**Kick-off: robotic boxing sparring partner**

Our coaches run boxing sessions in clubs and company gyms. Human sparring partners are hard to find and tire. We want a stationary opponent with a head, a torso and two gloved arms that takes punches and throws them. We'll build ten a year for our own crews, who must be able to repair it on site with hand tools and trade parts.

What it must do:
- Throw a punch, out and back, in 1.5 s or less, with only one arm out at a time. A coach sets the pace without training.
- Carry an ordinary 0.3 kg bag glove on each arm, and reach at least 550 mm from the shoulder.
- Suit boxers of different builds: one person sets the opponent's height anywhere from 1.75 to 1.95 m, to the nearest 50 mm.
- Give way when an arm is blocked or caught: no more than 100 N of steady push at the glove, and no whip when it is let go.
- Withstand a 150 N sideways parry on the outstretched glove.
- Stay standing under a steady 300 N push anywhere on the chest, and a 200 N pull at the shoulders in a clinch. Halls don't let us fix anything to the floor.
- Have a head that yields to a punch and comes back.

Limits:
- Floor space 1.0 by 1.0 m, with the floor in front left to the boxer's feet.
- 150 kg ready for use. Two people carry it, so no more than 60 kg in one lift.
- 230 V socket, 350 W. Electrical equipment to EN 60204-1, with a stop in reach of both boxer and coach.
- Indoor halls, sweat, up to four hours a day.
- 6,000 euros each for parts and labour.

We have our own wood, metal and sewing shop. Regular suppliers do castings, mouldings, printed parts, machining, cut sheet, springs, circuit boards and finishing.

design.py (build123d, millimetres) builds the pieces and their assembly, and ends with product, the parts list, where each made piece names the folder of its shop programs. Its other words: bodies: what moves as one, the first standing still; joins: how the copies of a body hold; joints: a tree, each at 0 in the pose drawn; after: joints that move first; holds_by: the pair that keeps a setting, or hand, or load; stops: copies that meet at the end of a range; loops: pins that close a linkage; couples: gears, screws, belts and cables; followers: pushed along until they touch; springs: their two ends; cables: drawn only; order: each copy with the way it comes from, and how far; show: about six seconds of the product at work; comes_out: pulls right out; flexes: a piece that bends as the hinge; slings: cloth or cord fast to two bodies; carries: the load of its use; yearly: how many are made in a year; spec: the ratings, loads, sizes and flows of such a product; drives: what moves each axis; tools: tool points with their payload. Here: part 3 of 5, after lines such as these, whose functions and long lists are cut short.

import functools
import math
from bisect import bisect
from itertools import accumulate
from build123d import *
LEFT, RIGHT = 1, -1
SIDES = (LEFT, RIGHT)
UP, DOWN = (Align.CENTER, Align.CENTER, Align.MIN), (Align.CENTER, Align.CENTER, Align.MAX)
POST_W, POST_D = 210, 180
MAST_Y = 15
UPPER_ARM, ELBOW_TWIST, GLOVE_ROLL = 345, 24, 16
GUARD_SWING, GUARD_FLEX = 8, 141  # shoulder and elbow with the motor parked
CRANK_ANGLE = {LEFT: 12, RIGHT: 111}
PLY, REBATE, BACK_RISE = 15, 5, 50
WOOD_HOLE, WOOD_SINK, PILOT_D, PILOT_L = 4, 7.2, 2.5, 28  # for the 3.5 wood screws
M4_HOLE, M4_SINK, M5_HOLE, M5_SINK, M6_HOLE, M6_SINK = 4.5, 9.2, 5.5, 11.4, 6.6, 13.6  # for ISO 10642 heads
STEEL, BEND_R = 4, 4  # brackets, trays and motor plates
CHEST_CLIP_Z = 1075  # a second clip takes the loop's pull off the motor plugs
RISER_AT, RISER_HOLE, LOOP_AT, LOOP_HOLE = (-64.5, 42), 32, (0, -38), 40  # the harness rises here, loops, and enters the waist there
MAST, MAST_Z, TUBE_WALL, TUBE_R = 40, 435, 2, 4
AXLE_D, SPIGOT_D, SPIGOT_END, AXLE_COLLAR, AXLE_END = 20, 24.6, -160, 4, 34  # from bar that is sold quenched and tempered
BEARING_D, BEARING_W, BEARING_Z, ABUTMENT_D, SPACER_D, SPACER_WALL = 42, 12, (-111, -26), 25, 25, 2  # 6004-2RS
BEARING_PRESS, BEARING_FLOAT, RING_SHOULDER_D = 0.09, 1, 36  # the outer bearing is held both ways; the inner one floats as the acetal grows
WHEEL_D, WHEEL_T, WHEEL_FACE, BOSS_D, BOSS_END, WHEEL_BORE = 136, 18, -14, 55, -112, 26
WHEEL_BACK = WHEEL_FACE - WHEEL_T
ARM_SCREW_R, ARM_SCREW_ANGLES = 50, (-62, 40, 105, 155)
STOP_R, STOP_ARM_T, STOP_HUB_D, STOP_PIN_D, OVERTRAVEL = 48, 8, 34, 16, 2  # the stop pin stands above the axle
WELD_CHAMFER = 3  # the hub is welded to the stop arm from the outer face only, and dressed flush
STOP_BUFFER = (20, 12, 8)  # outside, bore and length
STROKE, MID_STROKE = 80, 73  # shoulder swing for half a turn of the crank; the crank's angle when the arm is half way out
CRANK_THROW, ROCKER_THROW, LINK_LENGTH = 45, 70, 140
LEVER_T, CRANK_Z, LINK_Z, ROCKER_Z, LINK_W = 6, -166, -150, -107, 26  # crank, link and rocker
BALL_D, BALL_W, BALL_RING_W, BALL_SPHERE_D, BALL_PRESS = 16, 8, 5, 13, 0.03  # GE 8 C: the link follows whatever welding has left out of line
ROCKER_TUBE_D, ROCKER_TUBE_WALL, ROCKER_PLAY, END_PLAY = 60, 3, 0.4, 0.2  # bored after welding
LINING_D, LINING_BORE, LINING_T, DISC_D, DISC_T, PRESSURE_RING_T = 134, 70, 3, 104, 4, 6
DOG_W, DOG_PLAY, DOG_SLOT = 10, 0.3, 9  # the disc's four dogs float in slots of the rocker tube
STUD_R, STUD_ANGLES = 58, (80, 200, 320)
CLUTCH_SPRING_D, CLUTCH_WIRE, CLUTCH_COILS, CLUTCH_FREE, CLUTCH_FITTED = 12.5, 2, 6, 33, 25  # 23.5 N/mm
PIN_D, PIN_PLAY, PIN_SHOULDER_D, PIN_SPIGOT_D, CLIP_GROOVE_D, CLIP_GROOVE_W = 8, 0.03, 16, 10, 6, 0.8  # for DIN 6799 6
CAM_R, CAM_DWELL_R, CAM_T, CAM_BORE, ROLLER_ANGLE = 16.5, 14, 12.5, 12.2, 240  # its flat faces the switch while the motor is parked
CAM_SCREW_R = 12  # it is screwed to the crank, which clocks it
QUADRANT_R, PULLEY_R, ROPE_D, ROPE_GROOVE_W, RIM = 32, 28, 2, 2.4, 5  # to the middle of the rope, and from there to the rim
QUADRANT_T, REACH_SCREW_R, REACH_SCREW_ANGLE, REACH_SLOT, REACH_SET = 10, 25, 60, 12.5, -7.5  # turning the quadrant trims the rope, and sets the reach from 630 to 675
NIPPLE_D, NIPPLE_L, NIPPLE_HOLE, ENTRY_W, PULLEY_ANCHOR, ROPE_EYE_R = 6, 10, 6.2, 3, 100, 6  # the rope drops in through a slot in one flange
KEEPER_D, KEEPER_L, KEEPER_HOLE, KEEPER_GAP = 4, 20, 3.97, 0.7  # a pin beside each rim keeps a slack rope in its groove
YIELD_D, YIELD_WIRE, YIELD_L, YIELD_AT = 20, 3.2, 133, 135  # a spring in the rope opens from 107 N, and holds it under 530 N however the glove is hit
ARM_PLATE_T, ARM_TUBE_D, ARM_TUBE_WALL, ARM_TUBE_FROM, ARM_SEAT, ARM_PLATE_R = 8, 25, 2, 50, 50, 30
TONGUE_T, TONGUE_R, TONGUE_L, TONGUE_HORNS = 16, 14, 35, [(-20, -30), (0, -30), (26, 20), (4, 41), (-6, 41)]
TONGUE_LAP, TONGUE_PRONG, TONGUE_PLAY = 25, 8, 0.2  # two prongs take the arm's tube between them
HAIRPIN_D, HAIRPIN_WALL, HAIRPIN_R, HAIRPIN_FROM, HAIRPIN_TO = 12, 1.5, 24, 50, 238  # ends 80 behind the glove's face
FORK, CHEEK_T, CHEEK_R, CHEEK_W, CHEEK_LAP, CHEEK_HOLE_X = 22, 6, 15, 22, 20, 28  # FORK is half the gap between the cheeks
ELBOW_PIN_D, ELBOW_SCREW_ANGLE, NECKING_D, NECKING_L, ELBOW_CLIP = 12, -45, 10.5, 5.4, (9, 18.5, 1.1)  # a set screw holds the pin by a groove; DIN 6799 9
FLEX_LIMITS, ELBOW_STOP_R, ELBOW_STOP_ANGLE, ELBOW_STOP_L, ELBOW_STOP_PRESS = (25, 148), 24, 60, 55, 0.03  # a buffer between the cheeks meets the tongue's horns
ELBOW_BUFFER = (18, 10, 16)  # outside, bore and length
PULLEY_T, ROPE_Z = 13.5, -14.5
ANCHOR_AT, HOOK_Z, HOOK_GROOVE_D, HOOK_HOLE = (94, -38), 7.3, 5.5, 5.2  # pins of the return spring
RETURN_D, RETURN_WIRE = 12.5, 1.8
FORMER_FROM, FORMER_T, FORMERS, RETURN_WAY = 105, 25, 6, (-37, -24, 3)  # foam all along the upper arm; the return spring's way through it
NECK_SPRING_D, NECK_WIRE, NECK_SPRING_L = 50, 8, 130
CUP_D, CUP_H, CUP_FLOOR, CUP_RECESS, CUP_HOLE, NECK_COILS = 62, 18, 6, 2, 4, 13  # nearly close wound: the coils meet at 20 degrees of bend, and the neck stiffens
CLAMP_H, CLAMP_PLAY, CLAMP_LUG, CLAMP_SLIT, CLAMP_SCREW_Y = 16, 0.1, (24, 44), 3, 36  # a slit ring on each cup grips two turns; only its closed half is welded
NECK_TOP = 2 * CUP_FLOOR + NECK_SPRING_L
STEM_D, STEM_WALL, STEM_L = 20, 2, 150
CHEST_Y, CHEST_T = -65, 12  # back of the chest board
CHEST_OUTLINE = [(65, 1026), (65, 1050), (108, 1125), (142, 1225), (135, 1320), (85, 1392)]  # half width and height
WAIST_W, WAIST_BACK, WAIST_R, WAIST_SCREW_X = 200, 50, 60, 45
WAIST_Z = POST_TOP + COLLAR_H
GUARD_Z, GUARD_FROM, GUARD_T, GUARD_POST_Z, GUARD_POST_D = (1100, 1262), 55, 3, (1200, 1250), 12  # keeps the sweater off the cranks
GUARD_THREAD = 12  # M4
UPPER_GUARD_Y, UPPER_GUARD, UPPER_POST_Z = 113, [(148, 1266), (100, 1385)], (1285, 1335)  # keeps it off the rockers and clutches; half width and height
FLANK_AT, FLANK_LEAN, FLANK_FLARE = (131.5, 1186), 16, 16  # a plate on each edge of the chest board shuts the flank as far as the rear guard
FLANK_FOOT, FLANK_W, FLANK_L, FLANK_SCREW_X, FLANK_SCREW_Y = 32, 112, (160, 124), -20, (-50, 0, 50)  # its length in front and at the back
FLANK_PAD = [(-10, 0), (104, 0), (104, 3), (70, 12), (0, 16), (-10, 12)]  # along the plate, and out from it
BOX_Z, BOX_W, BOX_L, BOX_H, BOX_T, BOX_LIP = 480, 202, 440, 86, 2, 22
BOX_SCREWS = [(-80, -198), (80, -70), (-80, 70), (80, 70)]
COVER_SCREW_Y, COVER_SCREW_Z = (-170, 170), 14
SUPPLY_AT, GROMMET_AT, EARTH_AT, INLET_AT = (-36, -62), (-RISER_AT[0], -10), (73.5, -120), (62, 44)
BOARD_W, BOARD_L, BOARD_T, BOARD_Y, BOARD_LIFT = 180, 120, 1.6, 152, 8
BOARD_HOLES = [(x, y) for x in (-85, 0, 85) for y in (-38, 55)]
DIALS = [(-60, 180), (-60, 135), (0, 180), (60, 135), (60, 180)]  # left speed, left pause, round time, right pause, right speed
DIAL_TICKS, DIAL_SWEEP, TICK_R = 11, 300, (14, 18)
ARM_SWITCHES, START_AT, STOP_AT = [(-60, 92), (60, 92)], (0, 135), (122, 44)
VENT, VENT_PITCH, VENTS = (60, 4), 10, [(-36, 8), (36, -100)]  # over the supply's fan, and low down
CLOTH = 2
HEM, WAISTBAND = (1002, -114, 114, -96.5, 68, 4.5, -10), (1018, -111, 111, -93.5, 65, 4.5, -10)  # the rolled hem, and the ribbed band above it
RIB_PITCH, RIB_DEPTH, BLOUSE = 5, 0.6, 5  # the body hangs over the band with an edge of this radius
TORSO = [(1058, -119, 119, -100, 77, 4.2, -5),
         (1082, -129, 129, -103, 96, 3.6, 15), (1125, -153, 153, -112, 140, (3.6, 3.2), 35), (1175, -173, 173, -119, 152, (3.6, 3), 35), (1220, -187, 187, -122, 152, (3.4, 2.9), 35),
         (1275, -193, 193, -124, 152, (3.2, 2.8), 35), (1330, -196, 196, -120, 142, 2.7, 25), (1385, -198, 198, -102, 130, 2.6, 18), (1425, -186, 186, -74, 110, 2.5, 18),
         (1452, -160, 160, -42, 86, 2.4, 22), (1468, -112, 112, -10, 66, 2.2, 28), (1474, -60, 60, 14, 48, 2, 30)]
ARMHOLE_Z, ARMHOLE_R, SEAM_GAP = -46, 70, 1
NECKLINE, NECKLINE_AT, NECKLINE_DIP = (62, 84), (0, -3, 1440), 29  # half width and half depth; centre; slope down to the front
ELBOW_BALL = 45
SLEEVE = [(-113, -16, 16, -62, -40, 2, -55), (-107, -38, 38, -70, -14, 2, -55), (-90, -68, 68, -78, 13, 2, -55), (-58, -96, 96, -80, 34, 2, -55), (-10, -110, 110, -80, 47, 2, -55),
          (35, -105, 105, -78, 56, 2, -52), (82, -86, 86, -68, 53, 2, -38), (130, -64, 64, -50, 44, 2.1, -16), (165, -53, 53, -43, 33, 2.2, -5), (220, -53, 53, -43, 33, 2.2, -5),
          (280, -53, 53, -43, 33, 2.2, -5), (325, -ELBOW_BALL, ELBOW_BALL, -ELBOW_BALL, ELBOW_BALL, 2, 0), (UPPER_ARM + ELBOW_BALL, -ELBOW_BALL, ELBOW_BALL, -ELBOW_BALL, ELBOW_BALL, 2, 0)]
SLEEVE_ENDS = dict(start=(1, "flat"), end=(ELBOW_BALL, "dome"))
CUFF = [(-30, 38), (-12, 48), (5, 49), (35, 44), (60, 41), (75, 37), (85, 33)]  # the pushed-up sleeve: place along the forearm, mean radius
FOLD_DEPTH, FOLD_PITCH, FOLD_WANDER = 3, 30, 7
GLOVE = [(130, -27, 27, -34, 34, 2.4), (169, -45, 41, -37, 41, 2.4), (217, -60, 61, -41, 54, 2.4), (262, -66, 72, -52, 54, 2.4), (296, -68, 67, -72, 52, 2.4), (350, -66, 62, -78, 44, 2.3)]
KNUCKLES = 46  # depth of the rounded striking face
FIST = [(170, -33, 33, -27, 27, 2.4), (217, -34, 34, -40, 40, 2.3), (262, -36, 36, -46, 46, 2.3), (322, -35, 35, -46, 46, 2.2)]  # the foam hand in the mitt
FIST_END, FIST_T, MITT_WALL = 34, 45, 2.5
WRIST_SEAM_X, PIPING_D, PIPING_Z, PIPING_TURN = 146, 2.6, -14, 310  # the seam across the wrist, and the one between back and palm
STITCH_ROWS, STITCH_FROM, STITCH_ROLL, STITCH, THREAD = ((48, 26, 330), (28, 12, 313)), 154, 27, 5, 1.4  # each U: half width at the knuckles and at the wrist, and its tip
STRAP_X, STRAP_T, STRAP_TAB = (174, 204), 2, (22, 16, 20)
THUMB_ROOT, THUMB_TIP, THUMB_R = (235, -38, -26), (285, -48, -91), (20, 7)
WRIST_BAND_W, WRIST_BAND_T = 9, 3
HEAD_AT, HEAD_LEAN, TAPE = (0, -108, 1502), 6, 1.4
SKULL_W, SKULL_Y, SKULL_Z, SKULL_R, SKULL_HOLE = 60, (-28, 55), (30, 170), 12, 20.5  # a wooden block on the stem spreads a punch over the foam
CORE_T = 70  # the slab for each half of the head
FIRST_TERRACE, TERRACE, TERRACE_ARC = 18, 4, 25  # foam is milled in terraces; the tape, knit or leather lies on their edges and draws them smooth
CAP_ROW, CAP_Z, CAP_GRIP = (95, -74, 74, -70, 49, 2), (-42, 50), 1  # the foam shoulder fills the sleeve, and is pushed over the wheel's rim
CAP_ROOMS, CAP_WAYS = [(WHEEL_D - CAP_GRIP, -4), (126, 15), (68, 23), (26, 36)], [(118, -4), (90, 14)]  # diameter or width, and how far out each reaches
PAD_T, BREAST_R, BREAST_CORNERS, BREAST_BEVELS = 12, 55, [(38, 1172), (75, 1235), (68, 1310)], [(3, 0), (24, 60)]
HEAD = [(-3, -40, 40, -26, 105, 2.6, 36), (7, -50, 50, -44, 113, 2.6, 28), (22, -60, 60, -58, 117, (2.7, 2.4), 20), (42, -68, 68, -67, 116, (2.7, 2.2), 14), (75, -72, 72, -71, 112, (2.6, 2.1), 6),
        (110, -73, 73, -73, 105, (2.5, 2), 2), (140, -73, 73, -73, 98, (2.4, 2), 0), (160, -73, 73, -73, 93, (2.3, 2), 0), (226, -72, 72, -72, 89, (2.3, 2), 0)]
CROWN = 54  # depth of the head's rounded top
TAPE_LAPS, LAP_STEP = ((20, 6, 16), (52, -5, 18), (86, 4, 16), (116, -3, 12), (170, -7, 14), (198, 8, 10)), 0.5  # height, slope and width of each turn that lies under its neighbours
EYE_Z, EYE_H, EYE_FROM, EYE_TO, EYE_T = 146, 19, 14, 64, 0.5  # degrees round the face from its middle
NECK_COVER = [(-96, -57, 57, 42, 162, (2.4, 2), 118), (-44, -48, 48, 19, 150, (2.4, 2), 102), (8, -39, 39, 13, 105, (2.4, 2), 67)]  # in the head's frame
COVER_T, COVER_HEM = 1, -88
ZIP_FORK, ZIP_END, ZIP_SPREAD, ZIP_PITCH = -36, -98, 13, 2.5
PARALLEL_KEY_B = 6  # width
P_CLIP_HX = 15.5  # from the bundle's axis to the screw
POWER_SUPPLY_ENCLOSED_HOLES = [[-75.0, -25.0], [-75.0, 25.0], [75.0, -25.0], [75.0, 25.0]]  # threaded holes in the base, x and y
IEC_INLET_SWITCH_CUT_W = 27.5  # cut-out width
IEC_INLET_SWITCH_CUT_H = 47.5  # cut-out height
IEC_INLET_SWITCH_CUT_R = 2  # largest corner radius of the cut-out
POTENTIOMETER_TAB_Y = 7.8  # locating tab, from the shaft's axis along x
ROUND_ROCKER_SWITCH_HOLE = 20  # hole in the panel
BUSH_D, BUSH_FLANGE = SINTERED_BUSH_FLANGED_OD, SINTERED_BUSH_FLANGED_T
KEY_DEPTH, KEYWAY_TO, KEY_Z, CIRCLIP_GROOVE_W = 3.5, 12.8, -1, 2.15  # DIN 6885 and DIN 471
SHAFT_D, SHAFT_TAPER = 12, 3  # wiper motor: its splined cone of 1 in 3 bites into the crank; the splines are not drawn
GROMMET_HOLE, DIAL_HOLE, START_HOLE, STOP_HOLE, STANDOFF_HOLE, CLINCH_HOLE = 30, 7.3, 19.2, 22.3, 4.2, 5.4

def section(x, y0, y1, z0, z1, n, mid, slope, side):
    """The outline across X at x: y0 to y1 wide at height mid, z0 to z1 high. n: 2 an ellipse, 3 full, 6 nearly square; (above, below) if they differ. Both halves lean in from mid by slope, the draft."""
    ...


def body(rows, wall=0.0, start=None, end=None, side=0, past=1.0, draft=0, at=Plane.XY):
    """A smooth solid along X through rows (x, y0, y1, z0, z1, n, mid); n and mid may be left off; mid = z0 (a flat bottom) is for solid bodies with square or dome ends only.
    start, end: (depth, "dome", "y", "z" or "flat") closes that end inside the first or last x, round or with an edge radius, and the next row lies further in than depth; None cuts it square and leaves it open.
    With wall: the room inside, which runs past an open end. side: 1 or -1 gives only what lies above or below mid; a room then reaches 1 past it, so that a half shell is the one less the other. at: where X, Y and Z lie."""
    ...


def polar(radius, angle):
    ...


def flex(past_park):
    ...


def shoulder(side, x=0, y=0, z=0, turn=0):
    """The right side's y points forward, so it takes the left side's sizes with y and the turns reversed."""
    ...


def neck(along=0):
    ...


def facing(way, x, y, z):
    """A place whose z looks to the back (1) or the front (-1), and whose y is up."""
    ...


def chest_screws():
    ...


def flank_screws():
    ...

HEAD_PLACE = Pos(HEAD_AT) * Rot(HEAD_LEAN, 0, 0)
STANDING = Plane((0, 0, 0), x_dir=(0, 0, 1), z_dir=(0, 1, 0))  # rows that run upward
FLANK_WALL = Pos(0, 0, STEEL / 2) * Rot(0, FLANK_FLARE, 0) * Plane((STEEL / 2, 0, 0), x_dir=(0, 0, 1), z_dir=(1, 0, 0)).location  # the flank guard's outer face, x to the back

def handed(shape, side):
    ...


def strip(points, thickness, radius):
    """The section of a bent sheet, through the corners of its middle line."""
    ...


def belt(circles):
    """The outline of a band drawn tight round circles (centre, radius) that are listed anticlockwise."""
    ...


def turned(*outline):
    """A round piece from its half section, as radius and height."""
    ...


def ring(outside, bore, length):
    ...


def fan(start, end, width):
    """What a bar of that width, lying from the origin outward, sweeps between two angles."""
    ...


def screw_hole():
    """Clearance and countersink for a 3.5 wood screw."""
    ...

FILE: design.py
def make_rocker_plate():
    outline = belt([((0, 0), ROCKER_TUBE_D / 2 + 9), ((ROCKER_THROW, 0), LINK_W / 2)])
    with BuildPart() as plate:
        extrude(outline, amount=LEVER_T, dir=(0, 0, 1))
        Hole(ROCKER_TUBE_D / 2 + 0.1)
        with Locations((ROCKER_THROW, 0)):
            Hole(PIN_SPIGOT_D / 2 + 0.05)
    return plate.part


ROCKER_TUBE_L = WHEEL_BACK - END_PLAY - ROCKER_Z


def make_rocker_tube():
    with BuildPart() as tube:
        add(ring(ROCKER_TUBE_D, BOSS_D + ROCKER_PLAY, ROCKER_TUBE_L))
        with Locations((0, 0, ROCKER_TUBE_L), Pos(0, 0, ROCKER_TUBE_L) * Rot(0, 0, 90)):
            Box(2 * ROCKER_TUBE_D, DOG_W, DOG_SLOT, align=DOWN, mode=Mode.SUBTRACT)
    return tube.part


def make_clutch_disc():
    with BuildSketch() as bore:
        Circle(ROCKER_TUBE_D / 2 + DOG_PLAY)
        for turn in (0, 90):
            Rectangle(DISC_D, DOG_W - DOG_PLAY, rotation=turn, mode=Mode.SUBTRACT)
        Circle((BOSS_D + ROCKER_PLAY) / 2 + DOG_PLAY)
    with BuildPart() as disc:
        with BuildSketch():
            Circle(DISC_D / 2)
            add(bore.sketch, mode=Mode.SUBTRACT)
        extrude(amount=DISC_T)
    return disc.part


def studded_ring(thickness):
    """It slides on the wheel's three studs, and turns with them."""
    with BuildPart() as piece:
        add(ring(LINING_D, LINING_BORE, thickness))
        with PolarLocations(STUD_R, len(STUD_ANGLES)):
            Hole(M6_HOLE / 2)
    return piece.part


def make_clutch_lining():
    return studded_ring(LINING_T)


def make_pressure_ring():
    return studded_ring(PRESSURE_RING_T)


def make_clutch_spring():
    return ring(CLUTCH_SPRING_D, CLUTCH_SPRING_D - 2 * CLUTCH_WIRE, CLUTCH_FITTED)


def link_pin(stand_off):
    journal, groove = (PIN_D - PIN_PLAY) / 2, stand_off + BALL_W + END_PLAY
    end = groove + CLIP_GROOVE_W + 2
    return turned((0, -LEVER_T), (PIN_SPIGOT_D / 2, -LEVER_T), (PIN_SPIGOT_D / 2, 0), (PIN_SHOULDER_D / 2, 0), (PIN_SHOULDER_D / 2, stand_off), (journal, stand_off), (journal, groove),
                  (CLIP_GROOVE_D / 2, groove), (CLIP_GROOVE_D / 2, groove + CLIP_GROOVE_W), (journal, groove + CLIP_GROOVE_W), (journal, end - 0.5), (journal - 0.5, end), (0, end))


BALL_Z = LINK_Z + LEVER_T / 2


def make_rocker_pin():
    return link_pin(ROCKER_Z - BALL_Z - BALL_W / 2)


def make_crank_pin():
    return link_pin(BALL_Z - BALL_W / 2 - CRANK_Z - LEVER_T)


def cone_r(height):
    """The radius of the motor shaft's cone so far above its root."""
    return (SHAFT_D - height / SHAFT_TAPER) / 2


def make_crank():
    outline = belt([((0, 0), CAM_R), ((CRANK_THROW, 0), PIN_SPIGOT_D / 2 + LEVER_T)])
    with BuildPart() as arm:
        extrude(outline, amount=LEVER_T, dir=(0, 0, 1))
        Cone(cone_r(0), cone_r(LEVER_T), LEVER_T, align=UP, mode=Mode.SUBTRACT)
        with Locations((CRANK_THROW, 0)):
            Hole(PIN_SPIGOT_D / 2 + 0.05)
        with Locations((CAM_SCREW_R, 0, LEVER_T)):
            CounterSinkHole(M4_HOLE / 2, M4_SINK / 2, counter_sink_angle=90)
    return arm.part


def make_link():
    with BuildPart() as bar:
        with BuildSketch():
            with Locations((LINK_LENGTH / 2, 0)):
                SlotCenterToCenter(LINK_LENGTH, LINK_W)
            with Locations((0, 0), (LINK_LENGTH, 0)):
                Circle((BALL_D - BALL_PRESS) / 2, mode=Mode.SUBTRACT)
        extrude(amount=LEVER_T)
    return bar.part


def make_timing_cam():
    with BuildPart() as cam:
        with BuildSketch():
            Circle(CAM_R)
            with Locations((CAM_DWELL_R, 0)):
                Rectangle(CAM_R, 2 * CAM_R, align=(Align.MIN, Align.CENTER), mode=Mode.SUBTRACT)
            Circle(CAM_BORE / 2, mode=Mode.SUBTRACT)
        extrude(amount=CAM_T)
        with Locations(*[polar(CAM_SCREW_R, side * (180 - ROLLER_ANGLE)) for side in SIDES]):
            Hole(2)  # M4, one for each hand
    return cam.part


def make_stop_hub():
    bore, hub, face = AXLE_D / 2, STOP_HUB_D / 2, QUADRANT_T / 2 + STOP_ARM_T
    blank = turned((bore + 0.5, WHEEL_FACE), (ABUTMENT_D / 2 + 0.5, WHEEL_FACE), (ABUTMENT_D / 2 + 0.5, WHEEL_FACE + 1), (hub - 0.5, WHEEL_FACE + 1), (hub, WHEEL_FACE + 1.5),
                   (hub, face - WELD_CHAMFER), (hub - WELD_CHAMFER, face), (bore, face), (bore, WHEEL_FACE + 0.5))
    with BuildPart() as piece:
        add(blank)
        Box(KEYWAY_TO, PARALLEL_KEY_B, -2 * WHEEL_FACE, align=(Align.MIN, Align.CENTER, Align.CENTER), mode=Mode.SUBTRACT)  # keyway
    return piece.part


def make_stop_arm():
    outline = belt([((0, 0), REACH_SCREW_R + STOP_ARM_T), ((-STOP_R, 0), STOP_PIN_D / 2 + 5)])
    with BuildPart() as arm:
        with BuildSketch():
            add(outline)
            for side in SIDES:
                SlotArc(CenterArc((0, 0), REACH_SCREW_R, side * REACH_SCREW_ANGLE - REACH_SLOT, 2 * REACH_SLOT), M6_HOLE, mode=Mode.SUBTRACT)
        extrude(amount=STOP_ARM_T)
        Hole(STOP_HUB_D / 2 + 0.1)
        with Locations((-STOP_R, 0)):
            Hole(STOP_PIN_D / 2 + 0.1)
    return arm.part


def make_stop_pin():
    tip, length = STOP_BUFFER[1] / 2, QUADRANT_T / 2 + STOP_ARM_T - WHEEL_FACE - 0.5
    return turned((0, 0), (STOP_PIN_D / 2, 0), (STOP_PIN_D / 2, length - STOP_BUFFER[2]), (tip, length - STOP_BUFFER[2]), (tip, length - 0.5), (tip - 0.5, length), (0, length))


def grooved(radius, z):
    """The half section of a rope groove, from its lower lip to its upper one."""
    floor, half = radius - ROPE_D / 2, ROPE_GROOVE_W / 2
    return [(radius + RIM, z - half), (floor, z - half), (floor, z + half), (radius + RIM, z + half)]


def nipple_seat(radius, angle, z):
    """A hole on the rope's middle line, and the slot from it through the upper flange."""
    with Locations(Pos(0, 0, z) * Rot(0, 0, angle) * Pos(radius, 0)):
        Hole(NIPPLE_HOLE / 2)
        Box(2 * RIM, ENTRY_W, NIPPLE_L, align=(Align.MIN, Align.CENTER, Align.MIN), mode=Mode.SUBTRACT)


def make_quadrant():
    bore, rim, face, weld = STOP_HUB_D / 2 + 0.05, QUADRANT_R + RIM, QUADRANT_T / 2, 3
    blank = turned((bore, -face), (rim, -face), *grooved(QUADRANT_R, 0), (rim, face), (bore + weld, face), (bore, face - weld))  # with a chamfer at the bore's upper edge
    with BuildPart() as quadrant:
        add(blank)
        nipple_seat(QUADRANT_R, 180, 0)
        with Locations(*[polar(REACH_SCREW_R, side * REACH_SCREW_ANGLE) for side in SIDES]):
            Hole(3)  # M6
    return quadrant.part


# ---- Arm
def keeper_r(radius):
    return radius + RIM + KEEPER_GAP + KEEPER_D / 2


def arm_plate(side):
    screws, ends = [polar(ARM_SCREW_R, a) for a in ARM_SCREW_ANGLES], (180 + GUARD_SWING - OVERTRAVEL, 180 + GUARD_SWING + STROKE + OVERTRAVEL)
    outline = belt([(polar(STOP_R + 4, ends[1] + 10), 12), (ANCHOR_AT, 9), ((ARM_TUBE_FROM + ARM_SEAT - 6, 14), 6), *[(screw, 12) for screw in screws[2:]], (polar(STOP_R + 2, ends[0] - 12), 12)])
    buffer_way, seat = fan(*ends, STOP_BUFFER[0]), 2 * math.sqrt((ARM_TUBE_D / 2)**2 - (WHEEL_FACE + ARM_PLATE_T)**2)
    with BuildPart() as plate:
        with BuildSketch():
            add(outline)
            add(buffer_way, mode=Mode.SUBTRACT)  # its two edges are the shoulder's stops
            Circle(ARM_PLATE_R)
            Circle(RING_SHOULDER_D / 2, mode=Mode.SUBTRACT)  # keeps the outer bearing in
            with Locations(ANCHOR_AT):
                Circle(HOOK_HOLE / 2, mode=Mode.SUBTRACT)
            with Locations((0, keeper_r(QUADRANT_R))):
                Circle(KEEPER_HOLE / 2, mode=Mode.SUBTRACT)
            with Locations((ARM_TUBE_FROM, 0)):
                Rectangle(2 * ARM_SEAT, seat, align=(Align.MIN, Align.CENTER), mode=Mode.SUBTRACT)  # the tube lies on this slot's edges
        extrude(amount=ARM_PLATE_T)
        with Locations(*[(x, y, ARM_PLATE_T) for x, y in screws]):
            CounterSinkHole(M6_HOLE / 2, M6_SINK / 2, counter_sink_angle=90)
    return handed(plate.part, side)


def make_left_arm_plate():
    return arm_plate(LEFT)


def make_right_arm_plate():
    return arm_plate(RIGHT)


def make_upper_arm():
    return ring(ARM_TUBE_D, ARM_TUBE_D - 2 * ARM_TUBE_WALL, UPPER_ARM - TONGUE_L - ARM_TUBE_FROM)


def tapered_eye(radius, length, width):
    """A round eye that tapers along x to a square end."""
    touch = polar(radius, math.degrees(math.atan2(width / 2, length) + math.acos(radius / math.hypot(length, width / 2))))
    with BuildSketch() as eye:
        with BuildLine():
            Polyline(touch, (length, width / 2), (length, -width / 2), (touch[0], -touch[1]))
            ThreePointArc((touch[0], -touch[1]), (-radius, 0), touch)
        make_face()
    return eye.sketch


def make_elbow_tongue():
    tip, half = -TONGUE_L - TONGUE_LAP, ARM_TUBE_D / 2 + TONGUE_PRONG
    buffer_way = fan(*[ELBOW_STOP_ANGLE - limit for limit in reversed(FLEX_LIMITS)], ELBOW_BUFFER[0])
    with BuildPart() as tongue:
        with BuildSketch() as outline:
            Polygon((tip, half), (tip, -half), *TONGUE_HORNS, align=None)
            with Locations((-TONGUE_L, 0)):
                Rectangle(TONGUE_LAP, ARM_TUBE_D + TONGUE_PLAY, align=(Align.MAX, Align.CENTER), mode=Mode.SUBTRACT)  # both prongs are welded along the tube
            add(buffer_way, mode=Mode.SUBTRACT)  # its two edges are the elbow's stops
            Circle(TONGUE_R)
            fillet(outline.vertices().filter_by(lambda corner: abs(corner.Y) > 20), 2)
        extrude(amount=TONGUE_T)
        Hole(ELBOW_PIN_D / 2)  # H7
        with Locations((0, keeper_r(PULLEY_R))):
            Hole(KEEPER_HOLE / 2)
        with Locations(Pos(0, 0, TONGUE_T / 2) * Rot(0, 0, ELBOW_SCREW_ANGLE) * Rot(0, 90, 0)):
            Cylinder(2.5, TONGUE_R, align=UP, mode=Mode.SUBTRACT)  # M5
    return tongue.part

def make_elbow_cheek():
    stop = polar(ELBOW_STOP_R, ELBOW_STOP_ANGLE)
    outline, lobe = tapered_eye(CHEEK_R, HAIRPIN_FROM + CHEEK_LAP, CHEEK_W), belt([((0, 0), CHEEK_R), ((CHEEK_HOLE_X, 0), CHEEK_W / 2), (stop, ELBOW_BUFFER[1] / 2 + 3)])
    with BuildPart() as cheek:
        with BuildSketch():
            add([outline, lobe])
            with Locations((HAIRPIN_FROM, 0)):
                Rectangle(CHEEK_LAP, HAIRPIN_D + 0.1, align=(Align.MIN, Align.CENTER), mode=Mode.SUBTRACT)  # both prongs are welded along the tube
        extrude(amount=CHEEK_T)
        Hole(BUSH_D / 2)  # H7 for the bush
        with Locations(stop):
            Hole((ELBOW_BUFFER[1] - ELBOW_STOP_PRESS) / 2)
        with Locations((CHEEK_HOLE_X, 0)):
            Hole(HOOK_HOLE / 2)
    return cheek.part


def hairpin_bar(plane, wall=0):
    with BuildPart() as hairpin:
        with BuildLine(plane):
            Line((HAIRPIN_FROM, HAIRPIN_R), (HAIRPIN_TO, HAIRPIN_R))
            CenterArc((HAIRPIN_TO, 0), HAIRPIN_R, 90, -180)
            Line((HAIRPIN_TO, -HAIRPIN_R), (HAIRPIN_FROM, -HAIRPIN_R))
        with BuildSketch(Plane(plane.from_local_coords((HAIRPIN_FROM, HAIRPIN_R)), z_dir=(1, 0, 0))):
            Circle(HAIRPIN_D / 2)
            if wall:
                Circle(HAIRPIN_D / 2 - wall, mode=Mode.SUBTRACT)
        sweep()
    return hairpin.part


def make_forearm():
    return hairpin_bar(Plane.XZ, HAIRPIN_WALL)


def make_elbow_pulley():
    bore, rim, face = ELBOW_PIN_D / 2 + 0.05, PULLEY_R + RIM, PULLEY_T - FORK
    blank = turned((bore, -FORK), (rim - 1, -FORK), (rim, 1 - FORK), *grooved(PULLEY_R, ROPE_Z), (rim, face), (bore, face))
    with BuildPart() as pulley:
        add(blank)
        for side in SIDES:
            nipple_seat(PULLEY_R, side * PULLEY_ANCHOR, ROPE_Z)
        with Locations(*[polar(ELBOW_STOP_R, side * ELBOW_STOP_ANGLE) for side in SIDES]):
            Hole(ELBOW_BUFFER[1] / 2 + 0.05)  # the buffer's dowel turns it
    return pulley.part


ELBOW_SPAN = FORK + CHEEK_T + BUSH_FLANGE + END_PLAY / 2  # from the middle of the tongue to the pin's head, and to its clip


def make_elbow_pin():
    journal, groove, head = (ELBOW_PIN_D - PIN_PLAY) / 2, ELBOW_SPAN + ELBOW_CLIP[2] + 0.1, ELBOW_PIN_D / 2 + 4
    end = groove + 2.5
    return turned((0, -ELBOW_SPAN - 3), (head, -ELBOW_SPAN - 3), (head, -ELBOW_SPAN), (journal, -ELBOW_SPAN), (journal, -NECKING_L / 2), (NECKING_D / 2, -NECKING_L / 2), (NECKING_D / 2, NECKING_L / 2), (journal, NECKING_L / 2),
                  (journal, ELBOW_SPAN), (ELBOW_CLIP[0] / 2, ELBOW_SPAN), (ELBOW_CLIP[0] / 2, groove), (journal, groove), (journal, end - 1), (journal - 1, end), (0, end))


def make_spring_pin():
    neck_r, low, high = HOOK_GROOVE_D / 2, HOOK_Z - 1.5, HOOK_Z + 1.5
    return turned((0, -CHEEK_T), (2.5, -CHEEK_T), (2.5, 0), (PIN_D / 2, 0), (PIN_D / 2, low), (neck_r, low), (neck_r, high), (PIN_D / 2, high), (PIN_D / 2, high + 2), (0, high + 2))


# ---- Neck
def make_neck_cup():
    bore, recess = NECK_SPRING_D / 2 + 0.25, STEM_D / 2 + 0.1
    return turned((CUP_HOLE / 2, CUP_RECESS), (recess, CUP_RECESS), (recess, 0), (CUP_D / 2, 0), (CUP_D / 2, CUP_H - 1), (CUP_D / 2 - 1, CUP_H), (bore + 1, CUP_H), (bore, CUP_H - 1), (bore, CUP_FLOOR), (CUP_HOLE / 2, CUP_FLOOR))


def clamp_outline():
    with BuildSketch() as outline:
        Circle(CUP_D / 2)
        Rectangle(*CLAMP_LUG, align=(Align.CENTER, Align.MIN))
        fillet(outline.vertices().group_by(Axis.Y)[-1], 2)
    return outline.sketch


def make_neck_clamp():
    outline = clamp_outline()
    with BuildPart() as clamp:
        extrude(outline, amount=CLAMP_H)
        Hole((NECK_SPRING_D + CLAMP_PLAY) / 2)
        Box(CLAMP_SLIT, CLAMP_LUG[1], CLAMP_H, align=(Align.CENTER, Align.MIN, Align.MIN), mode=Mode.SUBTRACT)
        with Locations(Pos(0, CLAMP_SCREW_Y, CLAMP_H / 2) * Rot(0, 90, 0)):
            Cylinder(M6_HOLE / 2, CLAMP_LUG[0], align=UP, mode=Mode.SUBTRACT)
            Cylinder(3, CLAMP_LUG[0], align=DOWN, mode=Mode.SUBTRACT)  # M6
    return clamp.part


def make_neck_spring():
    return ring(NECK_SPRING_D, NECK_SPRING_D - 2 * NECK_WIRE, NECK_SPRING_L)


def make_head_stem():
    return ring(STEM_D, STEM_D - 2 * STEM_WALL, STEM_L)


# ---- Chest
def chest_outline():
    with BuildSketch() as outline:
        Polygon(*CHEST_OUTLINE, *[(-x, z) for x, z in reversed(CHEST_OUTLINE)], align=None)
        fillet(outline.vertices().filter_by(lambda corner: corner.Y > CHEST_OUTLINE[0][1]), 30)
    return outline.sketch


def make_chest_board():
    outline = chest_outline()
    with BuildPart() as board:
        extrude(outline, amount=CHEST_T)
        with Locations(*[(at.X, at.Z, CHEST_T) for at in chest_screws()]):
            CounterSinkHole(M6_HOLE / 2, M6_SINK / 2, counter_sink_angle=90)
        with Locations(*[(at.X, at.Z, CHEST_T) for at in flank_screws()]):
            CounterSinkHole(M5_HOLE / 2, M5_SINK / 2, counter_sink_angle=90)
        with Locations(*[(side * WAIST_SCREW_X, WAIST_Z + PLY / 2, CHEST_T) for side in SIDES]):
            screw_hole()
        with Locations((-P_CLIP_HX, CHEST_CLIP_Z, CHEST_T)):
            CounterSinkHole(M4_HOLE / 2, M4_SINK / 2, counter_sink_angle=90)
    return board.part


def make_waist_board():
    with BuildPart() as board:
        with BuildSketch() as outline:
            with Locations((0, CHEST_Y)):
                Rectangle(WAIST_W, WAIST_BACK - CHEST_Y, align=(Align.CENTER, Align.MIN))
            fillet(outline.vertices().group_by(Axis.Y)[-1], WAIST_R)
            with Locations((0, MAST_Y)):
                RectangleRounded(MAST + 0.6, MAST + 0.6, TUBE_R, mode=Mode.SUBTRACT)
            with Locations((0, CHEST_Y)):
                SlotCenterToCenter(2 * (LOOP_AT[1] - CHEST_Y), LOOP_HOLE, rotation=90, mode=Mode.SUBTRACT)  # for the harness
        extrude(amount=PLY)
        with Locations(*[facing(-1, side * WAIST_SCREW_X, CHEST_Y, PLY / 2) for side in SIDES]):
            Cylinder(PILOT_D / 2, PILOT_L, align=DOWN, mode=Mode.SUBTRACT)
    return board.part


GUARD_BACK = max(row[4] for row in TORSO) - CLOTH
GUARD_POST_L, UPPER_POST_L = (y - MAST_Y - MAST / 2 for y in (GUARD_BACK - GUARD_T, UPPER_GUARD_Y))


def tapped_post(length):
    with BuildPart() as post:
        Cylinder(GUARD_POST_D / 2, length, align=UP)
        with Locations((0, 0, length)):
            Hole(2, GUARD_THREAD)  # M4
    return post.part


def make_guard_post():
    return tapped_post(GUARD_POST_L)


def make_upper_guard_post():
    return tapped_post(UPPER_POST_L)


def make_upper_guard():
    with BuildPart() as guard:
        with BuildSketch() as outline:
            Polygon(*UPPER_GUARD, *[(-x, z) for x, z in reversed(UPPER_GUARD)], align=None)
            fillet(outline.vertices(), 20)
        extrude(amount=GUARD_T)
        with Locations(*[(0, z) for z in UPPER_POST_Z]):
            Hole(M4_HOLE / 2)
    return guard.part


def flank_outline(stretch=0):
    """The guard's foot and wall as they lie flat; stretch is what the bend adds."""
    front, back = (length / 2 for length in FLANK_L)
    root, end = 3 * STEEL + stretch, FLANK_W + stretch
    with BuildSketch() as wall:
        Polygon((-FLANK_FOOT, -front), (root, -front), (end, -back), (end, back), (root, front), (-FLANK_FOOT, front), align=None)
        fillet(wall.vertices().group_by(Axis.X)[-1], 20)
    return wall.sketch


def make_flank_guard():
    reach, rise = polar(FLANK_W, 90 - FLANK_FLARE)
    section, wall = strip([(-FLANK_FOOT, STEEL / 2), (0, STEEL / 2), (reach, STEEL / 2 + rise)], STEEL, BEND_R), flank_outline()
    with BuildPart() as guard:
        extrude(Plane.XZ * section, amount=FLANK_L[0] / 2, both=True)
        extrude(FLANK_WALL * wall, amount=2 * FLANK_FOOT, both=True, mode=Mode.INTERSECT)
        with Locations(*[(FLANK_SCREW_X, y, STEEL) for y in FLANK_SCREW_Y]):
            Hole(M5_HOLE / 2, STEEL)
    return guard.part


# ---- Control box
def make_chassis():
    side, end, mid = (BOX_W - BOX_T) / 2, (BOX_L - BOX_T) / 2, BOX_T / 2
    lips = strip([(-side, BOX_LIP), (-side, mid), (side, mid), (side, BOX_LIP)], BOX_T, BOX_T)
    ends = strip([(-end, BOX_H), (-end, mid), (end, mid), (end, BOX_H)], BOX_T, BOX_T)
    relief = 3 * BOX_T
    with BuildPart() as chassis:
        extrude(Plane.XZ * lips, amount=BOX_L / 2 - relief, both=True)
        extrude(Plane.YZ * ends, amount=BOX_W / 2 - relief, both=True)
        with BuildSketch():
            with Locations(*BOX_SCREWS, *[(SUPPLY_AT[0] + y, SUPPLY_AT[1] + x) for x, y in POWER_SUPPLY_ENCLOSED_HOLES]):
                Circle(2.25)
            with Locations(GROMMET_AT):
                Circle(GROMMET_HOLE / 2)
            with Locations(EARTH_AT):
                Circle(2)
            with Locations(*[(x, BOARD_Y + y) for x, y in BOARD_HOLES]):
                Circle(STANDOFF_HOLE / 2)
        extrude(amount=BOX_T, mode=Mode.SUBTRACT)
        with BuildSketch(Plane.XZ.offset(BOX_L / 2)):
            with Locations(INLET_AT):
                RectangleRounded(IEC_INLET_SWITCH_CUT_H, IEC_INLET_SWITCH_CUT_W, IEC_INLET_SWITCH_CUT_R)
        extrude(amount=-BOX_T, mode=Mode.SUBTRACT)
        with Locations(*[Pos(0, y, COVER_SCREW_Z) * Rot(0, 90, 0) for y in COVER_SCREW_Y]):
            Hole(CLINCH_HOLE / 2)
    return chassis.part


def dial_ticks():
    return [(x, y, 90 - DIAL_SWEEP / 2 + k * DIAL_SWEEP / (DIAL_TICKS - 1)) for x, y in DIALS for k in range(DIAL_TICKS)]


def make_box_cover():
    side, top = (BOX_W + BOX_T) / 2, BOX_H + BOX_T
    section = strip([(-side, 0), (-side, top - BOX_T / 2), (side, top - BOX_T / 2), (side, 0)], BOX_T, BOX_T)
    with BuildPart() as cover:
        extrude(Plane.XZ * section, amount=BOX_L / 2, both=True)
        with BuildSketch(Plane.XY.offset(top)):
            with Locations(*DIALS):
                Circle(DIAL_HOLE / 2)
                with Locations((POTENTIOMETER_TAB_Y, 0)):
                    Circle(1.5)
            with Locations(*ARM_SWITCHES):
                Circle(ROUND_ROCKER_SWITCH_HOLE / 2)
            with Locations(START_AT):
                Circle(START_HOLE / 2)
            with Locations(EARTH_AT):
                Circle(2)
            with Locations(*VENTS):
                with GridLocations(0, VENT_PITCH, 1, 7):
                    SlotOverall(*VENT)
        extrude(amount=-BOX_T, mode=Mode.SUBTRACT)
        with BuildSketch(Plane.XY.offset(top)):
            with Locations(*[Pos(x, y) * Rot(0, 0, a) * Pos(sum(TICK_R) / 2, 0) for x, y, a in dial_ticks()]):
                Rectangle(TICK_R[1] - TICK_R[0], 0.3)
        extrude(amount=-0.3, mode=Mode.SUBTRACT)
        with Locations(*[Pos(0, y, COVER_SCREW_Z) * Rot(0, 90, 0) for y in COVER_SCREW_Y]):
            Hole(2.25)
        with Locations(Pos(side, *STOP_AT) * Rot(0, 90, 0)):
            Hole(STOP_HOLE / 2, BOX_T)
    return cover.part


def make_control_board():
    with BuildPart() as board:
        with BuildSketch():
            Rectangle(BOARD_W, BOARD_L)
            with Locations(*BOARD_HOLES):
                Circle(1.6, mode=Mode.SUBTRACT)
        extrude(amount=BOARD_T)
    return board.part


# ---- Padding, clothes, head and gloves
@functools.cache
def torso(wall=0):
    return body(TORSO, wall, start=(BLOUSE, "flat"), end=(2, "flat"), at=STANDING)


def make_chest_pad():
    outline = chest_outline()
    with BuildPart() as pad:
        extrude(outline, amount=PAD_T)
    return pad.part


def bevel_levels(bevels):
    """The height of each edge of a carved block, and how far it lies inside the outline."""
    levels = [(0, 0)]
    for height, angle in bevels:
        levels.append((height, levels[-1][1] + (height - levels[-1][0]) * math.tan(math.radians(angle))))
    return levels


def carved(corners, radius, bevels):
    edges = [Pos(0, 0, height) * belt([(centre, radius - inset) for centre in corners]) for height, inset in bevel_levels(bevels)]
    with BuildPart() as block:
        loft([edge.face() for edge in edges], ruled=True)
    return block.part


def breast_corners():
    return BREAST_CORNERS + [(-x, z) for x, z in reversed(BREAST_CORNERS)]


def make_breast_pad():
    return carved(breast_corners(), BREAST_R, BREAST_BEVELS)


def make_flank_pad():
    with BuildPart() as pad:
        with BuildSketch():
            Polygon(*FLANK_PAD, align=None)
        extrude(amount=FLANK_L[1] / 2, both=True)
    return pad.part


def terraces(form, floor, thickness):
    """The top of each terrace above the floor, and its outline there: the form's section, in arcs."""
    count, steps = math.ceil((thickness - FIRST_TERRACE) / TERRACE), []
    for top in (FIRST_TERRACE + (thickness - FIRST_TERRACE) * k / count for k in range(count + 1)):
        cut = floor.offset(top).to_local_coords(form).split(Plane.XY, Keep.BOTTOM).faces().filter_by(Plane.XY).sort_by(Axis.Z)[-1]
        with BuildSketch() as outline:
            with BuildLine():
                for edge in cut.outer_wire().edges():
                    arcs = 1 if edge.geom_type == GeomType.LINE else math.ceil(edge.length / TERRACE_ARC)
                    for start, middle, end in ([edge @ ((k + part) / arcs) for part in (0, 0.5, 1)] for k in range(arcs)):
                        if (middle - (start + end) / 2).length < 0.05:
                            Line(start, end)
                        else:
                            ThreePointArc(start, middle, end)
            make_face()
        steps.append((top, outline.sketch))
    return steps


def terraced(steps, floor):
    with BuildPart() as block:
        for low, (top, outline) in zip([0, *[top for top, _ in steps]], steps):
            extrude(floor.offset(low) * outline, amount=top - low, dir=floor.z_dir)
    return block.part


def cap_terraces():
    rows = [(*row[:6], SLEEVE[0][6]) for row in (*SLEEVE[:6], CAP_ROW)]
    return terraces(body(rows, CLOTH + 0.5, start=SLEEVE_ENDS["start"], past=0), Plane.XY.offset(CAP_Z[0]), CAP_Z[1] - CAP_Z[0])


def make_shoulder_cap():
    form = terraced(cap_terraces(), Plane.XY.offset(CAP_Z[0]))
    with BuildPart() as cap:
        add(form)
        with Locations((0, 0, CAP_Z[0])):
            for d, z in CAP_ROOMS:
                Cylinder(d / 2, z - CAP_Z[0], align=UP, mode=Mode.SUBTRACT)
            for wide, z in CAP_WAYS:
                Box(WHEEL_D, wide, z - CAP_Z[0], align=(Align.MIN, Align.CENTER, Align.MIN), mode=Mode.SUBTRACT)
    return cap.part


def guard_buck():
    return body(TORSO[:8], CLOTH + GUARD_T, at=STANDING)


def make_rear_guard():
    back = guard_buck().faces().sort_by(Axis.Y)[-1]
    with BuildPart() as guard:
        thicken(back, GUARD_T)
        with Locations((0, GUARD_FROM, GUARD_Z[0])):
            Box(2 * POST_W, POST_D, GUARD_Z[1] - GUARD_Z[0], align=(Align.CENTER, Align.MIN, Align.MIN), mode=Mode.INTERSECT)
        with Locations(*[facing(1, 0, GUARD_BACK + 1, z) for z in GUARD_POST_Z]):
            CounterSinkHole(M4_HOLE / 2, M4_SINK / 2 + 1, 2 * GUARD_T, 90)
    return guard.part


def make_arm_former():
    """x runs to the back of the arm, y outward."""
    _, front, back, inner, outer, _, mid = SLEEVE[9]
    far, near, high = RETURN_WAY
    with BuildPart() as former:
        with BuildSketch():
            with Locations((0, mid)):
                RectangleRounded(back - front - 3 * CLOTH, outer - inner - 3 * CLOTH, outer - mid - 2 * CLOTH)
            Circle(ARM_TUBE_D / 2, mode=Mode.SUBTRACT)
            with Locations((QUADRANT_R, 0)):
                Circle(YIELD_D / 2 + 2, mode=Mode.SUBTRACT)
            with Locations(((far + near) / 2, high)):
                SlotCenterToCenter(near - far, RETURN_D + 4, mode=Mode.SUBTRACT)
            for x, d in ((0, ARM_TUBE_D), (QUADRANT_R - 2, YIELD_D), ((far + near) / 2, RETURN_D + 2)):  # it is pushed over the tube and both springs
                with Locations((x, 0)):
                    Rectangle(d - 4, -2 * inner, align=(Align.CENTER, Align.MAX), mode=Mode.SUBTRACT)
        extrude(amount=FORMER_T)
    return former.part


def waist(row, inset=0, ribs=0):
    """The level section of a row; ribs stand out from it."""
    z, left, right, front, back, n, mid = row
    outline = STANDING * section(z, left + inset, right - inset, front + inset, back - inset, n, mid, 0, 0)
    if ribs:
        count = 2 * round(outline.length / RIB_PITCH)
        points = [outline @ (k / count) + (outline % (k / count)).cross(Vector(0, 0, -ribs * (k % 2))) for k in range(count)]
        outline = Wire.make_polygon(points)
    return Face(outline)


def make_waistband():
    roll = WAISTBAND[0] - HEM[0]
    with BuildPart() as band:
        extrude(waist(HEM), amount=roll, dir=(0, 0, 1))
        fillet(band.edges().filter_by(Plane.XY), CLOTH)
        extrude(waist(WAISTBAND, ribs=RIB_DEPTH), amount=TORSO[0][0] - WAISTBAND[0], dir=(0, 0, 1))
        extrude(waist(WAISTBAND, CLOTH), amount=TORSO[0][0] - HEM[0], both=True, mode=Mode.SUBTRACT)
    return band.part


def make_sweater():
    outside, inside = torso(), torso(CLOTH)
    neckline = Plane(Pos(NECKLINE_AT) * Rot(NECKLINE_DIP, 0, 0))
    with BuildPart() as room:
        add(inside)
        for side in SIDES:
            split(bisect_by=Plane(shoulder(side, z=ARMHOLE_Z - CLOTH)), keep=Keep.BOTTOM)
    with BuildPart() as sweater:
        add(outside)
        for side in SIDES:
            split(bisect_by=Plane(shoulder(side, z=ARMHOLE_Z)), keep=Keep.BOTTOM)
        with BuildSketch(neckline.offset(-45)):  # ribbed collar
            Ellipse(NECKLINE[0] + 14, NECKLINE[1] + 12)
        with BuildSketch(neckline.offset(3)):
            Ellipse(NECKLINE[0] + 4, NECKLINE[1] + 4)
        loft()
        add(room.part, mode=Mode.SUBTRACT)
        with Locations(*[shoulder(side, z=ARMHOLE_Z) for side in SIDES]):
            Cylinder(ARMHOLE_R, 4 * CLOTH, mode=Mode.SUBTRACT)
        extrude(waist((TORSO[0][0], *WAISTBAND[1:]), CLOTH), amount=BLOUSE, both=True, mode=Mode.SUBTRACT)
        with BuildSketch(neckline):
            Ellipse(*NECKLINE)
        extrude(amount=50, both=True, mode=Mode.SUBTRACT)
    return sweater.part


@functools.cache
def left_sleeve():
    outside, inside = body(SLEEVE, **SLEEVE_ENDS), body(SLEEVE, CLOTH, **SLEEVE_ENDS)
    armhole, hinge = Plane.XY.offset(ARMHOLE_Z + SEAM_GAP), Pos(UPPER_ARM, 0, 0) * Rot(ELBOW_TWIST, 0, 0)
    forearm_way = fan(-FLEX_LIMITS[1], -FLEX_LIMITS[0], 2 * CHEEK_R)
    with BuildPart() as room:
        add(inside)
        split(bisect_by=armhole.offset(CLOTH), keep=Keep.TOP)
    with BuildPart() as slits:  # where the forearm's fork leaves the upper sleeve, under the cuff
        for way in SIDES:
            extrude(hinge * Pos(0, 0, way * HAIRPIN_R) * forearm_way, amount=HAIRPIN_D / 2 + 1.5, both=True)
        with Locations(hinge):
            Cylinder(95, 100, mode=Mode.INTERSECT)
    with BuildPart() as sleeve:
        add(outside)
        split(bisect_by=armhole, keep=Keep.TOP)
        add(room.part, mode=Mode.SUBTRACT)
        with Locations(armhole.location):
            Cylinder(ARMHOLE_R, 3 * CLOTH, mode=Mode.SUBTRACT)
        add(slits.part, mode=Mode.SUBTRACT)
    return sleeve.part


def make_left_sleeve():
    return handed(left_sleeve(), LEFT)


def make_right_sleeve():
    return handed(left_sleeve(), RIGHT)


def hairpin_section(x, room):
    with BuildSketch(Plane.YZ.offset(x)) as section:
        SlotCenterToCenter(2 * HAIRPIN_R, HAIRPIN_D + 2 * room, rotation=90)
    return section.sketch


@functools.cache
def gathers(wall=0):
    def gather(x):
        (a, ra), (b, rb) = next(pair for pair in zip(CUFF, CUFF[1:]) if x <= pair[1][0])
        depth = FOLD_DEPTH * min(1, (x - CUFF[0][0]) / 30, (CUFF[-1][0] - x) / 30)
        wander = lambda t: FOLD_WANDER * (math.sin(2 * t + x / 25) + 0.5 * math.sin(5 * t - x / 15))
        radius = lambda t: ra + (rb - ra) * (x - a) / (b - a) - wall + depth * math.sin(2 * math.pi * (x + wander(t)) / FOLD_PITCH)
        return Wire([Edge.make_spline([Vector(x, *polar(radius(math.radians(t)), t - 90)) for t in range(0, 360, 15)], periodic=True, parameters=list(range(25)))])

    places = range(CUFF[0][0], CUFF[-1][0] + 1, 5)
    return Solid.make_loft([gather(x) for x in (places[1:-1] if wall else places)])


def cuff(side):
    cloth, hollow, narrow = gathers(), gathers(2 * CLOTH), hairpin_section(0, 0.2)
    crook = turned((0, 0), (ELBOW_BALL - 1, 0), (ELBOW_BALL + 1.5, 20), (SLEEVE[9][2] + 2, 65), (SLEEVE[9][2] + 2, 200), (0, 200))
    with BuildPart() as bunch:
        add(cloth)
        Sphere(ELBOW_BALL, mode=Mode.SUBTRACT)
        with Locations(Rot(0, 0, flex(CRANK_ANGLE[side])) * Rot(0, -90, 0)):
            add(crook, mode=Mode.SUBTRACT)
        add(hollow, mode=Mode.SUBTRACT)
        extrude(narrow, amount=GLOVE[0][0], mode=Mode.SUBTRACT)
    return handed(bunch.part, side)


def make_left_cuff():
    return cuff(LEFT)


def make_right_cuff():
    return cuff(RIGHT)


@functools.cache
def mitt():
    return body(GLOVE, end=(KNUCKLES, "dome"))


@functools.cache
def fist_form():
    return body(FIST, end=(FIST_END, "dome"))


def fist_terraces():
    return terraces(fist_form(), Plane.XY, FIST_T)


def make_fist_half():
    form, tube = terraced(fist_terraces(), Plane.XY), hairpin_bar(Plane.XY)
    with BuildPart() as half:
        add(form)
        add(tube, mode=Mode.SUBTRACT)
    return half.part


@functools.cache
def left_glove():
    outside, hand, mouth = mitt(), fist_form(), body(GLOVE, MITT_WALL)
    with BuildPart() as cuff_room:
        add(mouth)
        split(bisect_by=Plane.YZ.offset(FIST[0][0] + 1), keep=Keep.BOTTOM)
    with BuildPart() as padded:
        add(outside)
        add(cuff_room.part, mode=Mode.SUBTRACT)
        with Locations(Rot(90 - GLOVE_ROLL, 0, 0)):
            add(hand, mode=Mode.SUBTRACT)
    return padded.part


def make_left_glove():
    return handed(left_glove(), LEFT)


def make_right_glove():
    return handed(left_glove(), RIGHT)


def first_hit(shape, origin, heading):
    """Where a ray first meets a shape, and the normal there."""
    return min(shape.find_intersection_points(Axis(origin, heading)), key=lambda hit: (hit[0] - Vector(origin)).length)


def sewn_along(rays, size):
    """A thread or cord of that size, laid on the mitt where the rays meet it."""
    hits = [first_hit(mitt(), *ray) for ray in rays]
    seam = Edge.make_spline([point + normal * size / 3 for point, normal in hits])
    steps = round(seam.length / STITCH)
    places = [Plane(at, x_dir=Vector(0, at.Y, at.Z).cross(along), z_dir=along) for at, along in ((seam @ (k / steps), seam % (k / steps)) for k in range(steps + 1))]
    with BuildPart() as cord:
        add(Solid.make_loft([place * Wire.make_rect(size, size) for place in places]))
    return cord.part


MITT_BACK = Plane(Rot(-STITCH_ROLL, 0, 0))


@functools.cache
def left_stitching():
    """One thread: round the outer U on the back of the hand, across at the wrist, and back round the inner U."""
    def u_shape(wide, narrow, tip):
        leg = [(STITCH_FROM + (tip - wide - STITCH_FROM) * k / 5, narrow + (wide - narrow) * math.sin(k * math.pi / 10)) for k in range(5)]
        half = leg + [(tip - wide + x, y) for x, y in (polar(wide, a) for a in (90, 67.5, 45, 22.5))]
        return half + [(tip, 0)] + [(x, -y) for x, y in reversed(half)]

    outer, inner = STITCH_ROWS
    plan = u_shape(*outer) + [(STITCH_FROM - STITCH, -(outer[1] + inner[1]) / 2)] + u_shape(*inner)[::-1]
    return sewn_along([(MITT_BACK.from_local_coords((x, y, 100)), -MITT_BACK.z_dir) for x, y in plan], THREAD)


@functools.cache
def left_wrist_seam():
    ways = [MITT_BACK.from_local_coords((0, *polar(1, a))) for a in range(15, 166, 25)]
    return sewn_along([(Vector(WRIST_SEAM_X, 0, 0) + way * 100, -way) for way in ways], THREAD)


def make_left_wrist_seam():
    return handed(left_wrist_seam(), LEFT)


def make_right_wrist_seam():
    return handed(left_wrist_seam(), RIGHT)


def left_piping():
    """Up one edge of the mitt, round the tips of the curled fingers on the palm's side, and down the other."""
    edge = range(WRIST_SEAM_X - 10, PIPING_TURN - 30, 25)
    plan = [*[(x, 0) for x in edge], *[(PIPING_TURN - 24 * (1 - math.sin(math.radians(a))), -a) for a in range(15, 166, 25)], *[(x, -180) for x in reversed(edge)]]
    return sewn_along([(MITT_BACK.from_local_coords((x, 0, PIPING_Z)) + way * 100, -way) for x, way in ((x, MITT_BACK.from_local_coords((0, *polar(1, a)))) for x, a in plan)], PIPING_D)


def make_left_piping():
    return handed(left_piping(), LEFT)


def make_right_piping():
    return handed(left_piping(), RIGHT)


def make_left_stitching():
    return handed(left_stitching(), LEFT)


def make_right_stitching():
    return handed(left_stitching(), RIGHT)


@functools.cache
def left_strap():
    """The elastic across the palm, with its folded end."""
    skin, outside = mitt(), body(GLOVE[:4], -STRAP_T, past=0)
    middle = sum(STRAP_X) / 2
    with BuildPart() as strap:
        with Locations((middle, 0, -8)):
            Box(STRAP_X[1] - STRAP_X[0], 200, 60, align=DOWN)
        add(outside, mode=Mode.INTERSECT)
        with Locations(first_hit(skin, (middle, 100, -18), (0, -1, 0))[0]):
            Box(*STRAP_TAB)
        add(skin, mode=Mode.SUBTRACT)
    return strap.part


def make_left_strap():
    return handed(left_strap(), LEFT)


def make_right_strap():
    return handed(left_strap(), RIGHT)


@functools.cache
def left_thumb():
    skin, along = mitt(), Vector(THUMB_TIP) - Vector(THUMB_ROOT)
    with BuildPart() as thumb:
        with Locations(Plane(THUMB_ROOT, z_dir=along).location):
            Cone(*THUMB_R, along.length, align=UP)
        fillet(thumb.edges().filter_by(GeomType.CIRCLE).sort_by(SortBy.RADIUS)[0], THUMB_R[1] - 2)
        add(skin, mode=Mode.SUBTRACT)
    return thumb.part


def make_left_thumb():
    return handed(left_thumb(), LEFT)


def make_right_thumb():
    return handed(left_thumb(), RIGHT)


def make_wrist_band():
    inside = hairpin_section(GLOVE[0][0], 0)
    with BuildPart() as band:
        with BuildSketch(Plane.YZ.offset(GLOVE[0][0])):
            Ellipse(GLOVE[0][2], GLOVE[0][4] + WRIST_BAND_T)
        extrude(amount=-WRIST_BAND_W)
        fillet(band.edges().filter_by(GeomType.ELLIPSE), WRIST_BAND_T)
        extrude(inside, amount=-WRIST_BAND_W, mode=Mode.SUBTRACT)
    return band.part


@functools.cache
def head_form(wall=0):
    """Cut off flat under the jaw."""
    return body(HEAD, wall, end=(CROWN, "dome"), at=STANDING).split(Plane.XY.offset(wall), Keep.TOP)


def stem_in_head():
    return HEAD_PLACE.inverse() * neck(NECK_TOP - CUP_RECESS)


def skull_outline():
    """x runs to the back of the head, y up."""
    with BuildSketch() as outline:
        with Locations((SKULL_Y[0], SKULL_Z[0])):
            RectangleRounded(SKULL_Y[1] - SKULL_Y[0], SKULL_Z[1] - SKULL_Z[0], SKULL_R, align=(Align.MIN, Align.MIN))
    return outline.sketch


def make_skull():
    outline = Plane.YZ * skull_outline()
    with BuildPart() as skull:
        extrude(outline, amount=SKULL_W / 2, both=True)
        with Locations(stem_in_head()):
            Cylinder(SKULL_HOLE / 2, STEM_L, align=UP, mode=Mode.SUBTRACT)  # for the stem and its epoxy
    return skull.part


@functools.cache
def core_terraces():
    return terraces(head_form(TAPE), Plane.YZ, CORE_T)


def head_core(side):
    form, outline = terraced(core_terraces(), Plane.YZ), Plane.YZ * skull_outline()
    with BuildPart() as core:
        add(form)
        extrude(outline, amount=SKULL_W / 2, both=True, mode=Mode.SUBTRACT)
        with Locations(stem_in_head()):
            Cylinder(STEM_D / 2, STEM_L, align=UP, mode=Mode.SUBTRACT)
        if side == RIGHT:
            mirror(about=Plane.YZ, mode=Mode.REPLACE)
    return core.part


def make_left_head_core():
    return head_core(LEFT)


def make_right_head_core():
    return head_core(RIGHT)


def make_head_tape():
    outside, under, inside = head_form(), head_form(LAP_STEP), head_form(TAPE)
    with BuildPart() as laps:
        for z, slope, wide in TAPE_LAPS:
            with Locations(Pos(0, 0, z) * Rot(0, slope, 0)):
                Box(200, 300, wide, align=UP)
        add(under, mode=Mode.SUBTRACT)
    with BuildPart() as tape:
        add(outside)
        add(laps.part, mode=Mode.SUBTRACT)
        add(inside, mode=Mode.SUBTRACT)
        with Locations(stem_in_head()):
            Cylinder(STEM_D / 2 + 0.5, 50, align=UP, mode=Mode.SUBTRACT)
    return tape.part


FACE_R = HEAD[5][2]


def make_eye():
    with BuildPart() as eye:
        with BuildSketch(Plane.XZ):
            with Locations((FACE_R, 0)):
                Rectangle(EYE_T, EYE_H, align=(Align.MIN, Align.CENTER))
        revolve(axis=Axis.Z, revolution_arc=EYE_TO - EYE_FROM)
    return eye.part

def make_zip():
    cloth = body(NECK_COVER, at=STANDING)
    top, hem = -2, COVER_HEM + 2

    def lie(x, z):
        return Vector(x, first_hit(cloth, (x, -100, max(z, hem)), (0, 1, 0))[0].Y - 0.8, z)

    rows = [[lie(0, z) for z in (top, (top + ZIP_FORK) / 2, ZIP_FORK)]]
    rows += [[lie(side * ZIP_SPREAD * spread, ZIP_FORK + (ZIP_END - ZIP_FORK) * drop) for spread, drop in ((0.1, 0), (0.7, 0.25), (1, 0.6), (1, 0.8), (0.9, 1))] for side in SIDES]
    with BuildPart() as zipper:
        for row in rows:
            run = Edge.make_spline(row)
            teeth = round(run.length / ZIP_PITCH)
            places = [Plane(run @ (k / teeth), x_dir=Vector(0, 1, 0).cross(run % (k / teeth)), z_dir=run % (k / teeth)).location for k in range(1, teeth)]
            with Locations(*places):
                Box(5, 1.8, ZIP_PITCH / 2)
                Box(2.4, 1.2, 1.5 * ZIP_PITCH)
        with Locations(rows[0][-1] - Vector(0, 0.8, 0)):
            Box(8, 3, 9)  # slider
    return zipper.part


def neck_cover(side):
    outside, inside = body(NECK_COVER, at=STANDING), body(NECK_COVER, COVER_T, past=0, at=STANDING)
    with BuildPart() as cover:
        Box(POST_W, 2 * POST_D, -COVER_HEM, align=(Align.MIN if side == LEFT else Align.MAX, Align.CENTER, Align.MAX))
        add(outside, mode=Mode.INTERSECT)
        add(inside, mode=Mode.SUBTRACT)
    return cover.part


def make_left_neck_cover():
    return neck_cover(LEFT)


def make_right_neck_cover():
    return neck_cover(RIGHT)


# ---- Standard parts
ACROSS_FLATS = {4: 7, 5: 8, 6: 10, 8: 13, 12: 18}


def socket(across, top, depth):
    with BuildSketch(Plane.XY.offset(top)) as hexagon:
        RegularPolygon(across / 2, 6, major_radius=False)
    extrude(hexagon.sketch, amount=-depth, mode=Mode.SUBTRACT)


def shank(d, length, tip=0.5):
    return [(0, -length), (d / 2 - tip, -length), (d / 2, tip - length)]


def pointed(d, length):
    return [(0, -length), (0.2, -length), (d / 2, d - length)]


def make_hex_bolt(d, length):
    across, high = ACROSS_FLATS[d], {6: 4, 8: 5.3}[d]
    blank = turned(*shank(d, length), (d / 2, 0), (0.6 * across, 0), (0.6 * across, high - 0.08 * across), (0.47 * across, high), (0, high))
    with BuildPart() as bolt:
        add(blank)
        with BuildSketch():
            Circle(across)
            RegularPolygon(across / 2, 6, major_radius=False, mode=Mode.SUBTRACT)
        extrude(amount=high, mode=Mode.SUBTRACT)
    return bolt.part


def make_button_screw(d, length):
    head, high = {5: (9.5, 2.75), 6: (10.5, 3.3)}[d]
    blank = turned(*shank(d, length), (d / 2, 0), (head / 2, 0), (head / 2, 0.5), (0.4 * head, 0.65 * high), (0.4 * d, high), (0, high))
    with BuildPart() as screw:
        add(blank)
        socket(d - 2, high, 2)
    return screw.part


def make_cap_screw(d, length):
    blank = turned(*shank(d, length), (d / 2, 0), (d / 2 + 2, 0), (d / 2 + 2, d - 0.5), (d / 2 + 1.5, d), (0, d))
    with BuildPart() as screw:
        add(blank)
        socket(d - 1, d, 0.55 * d)
    return screw.part
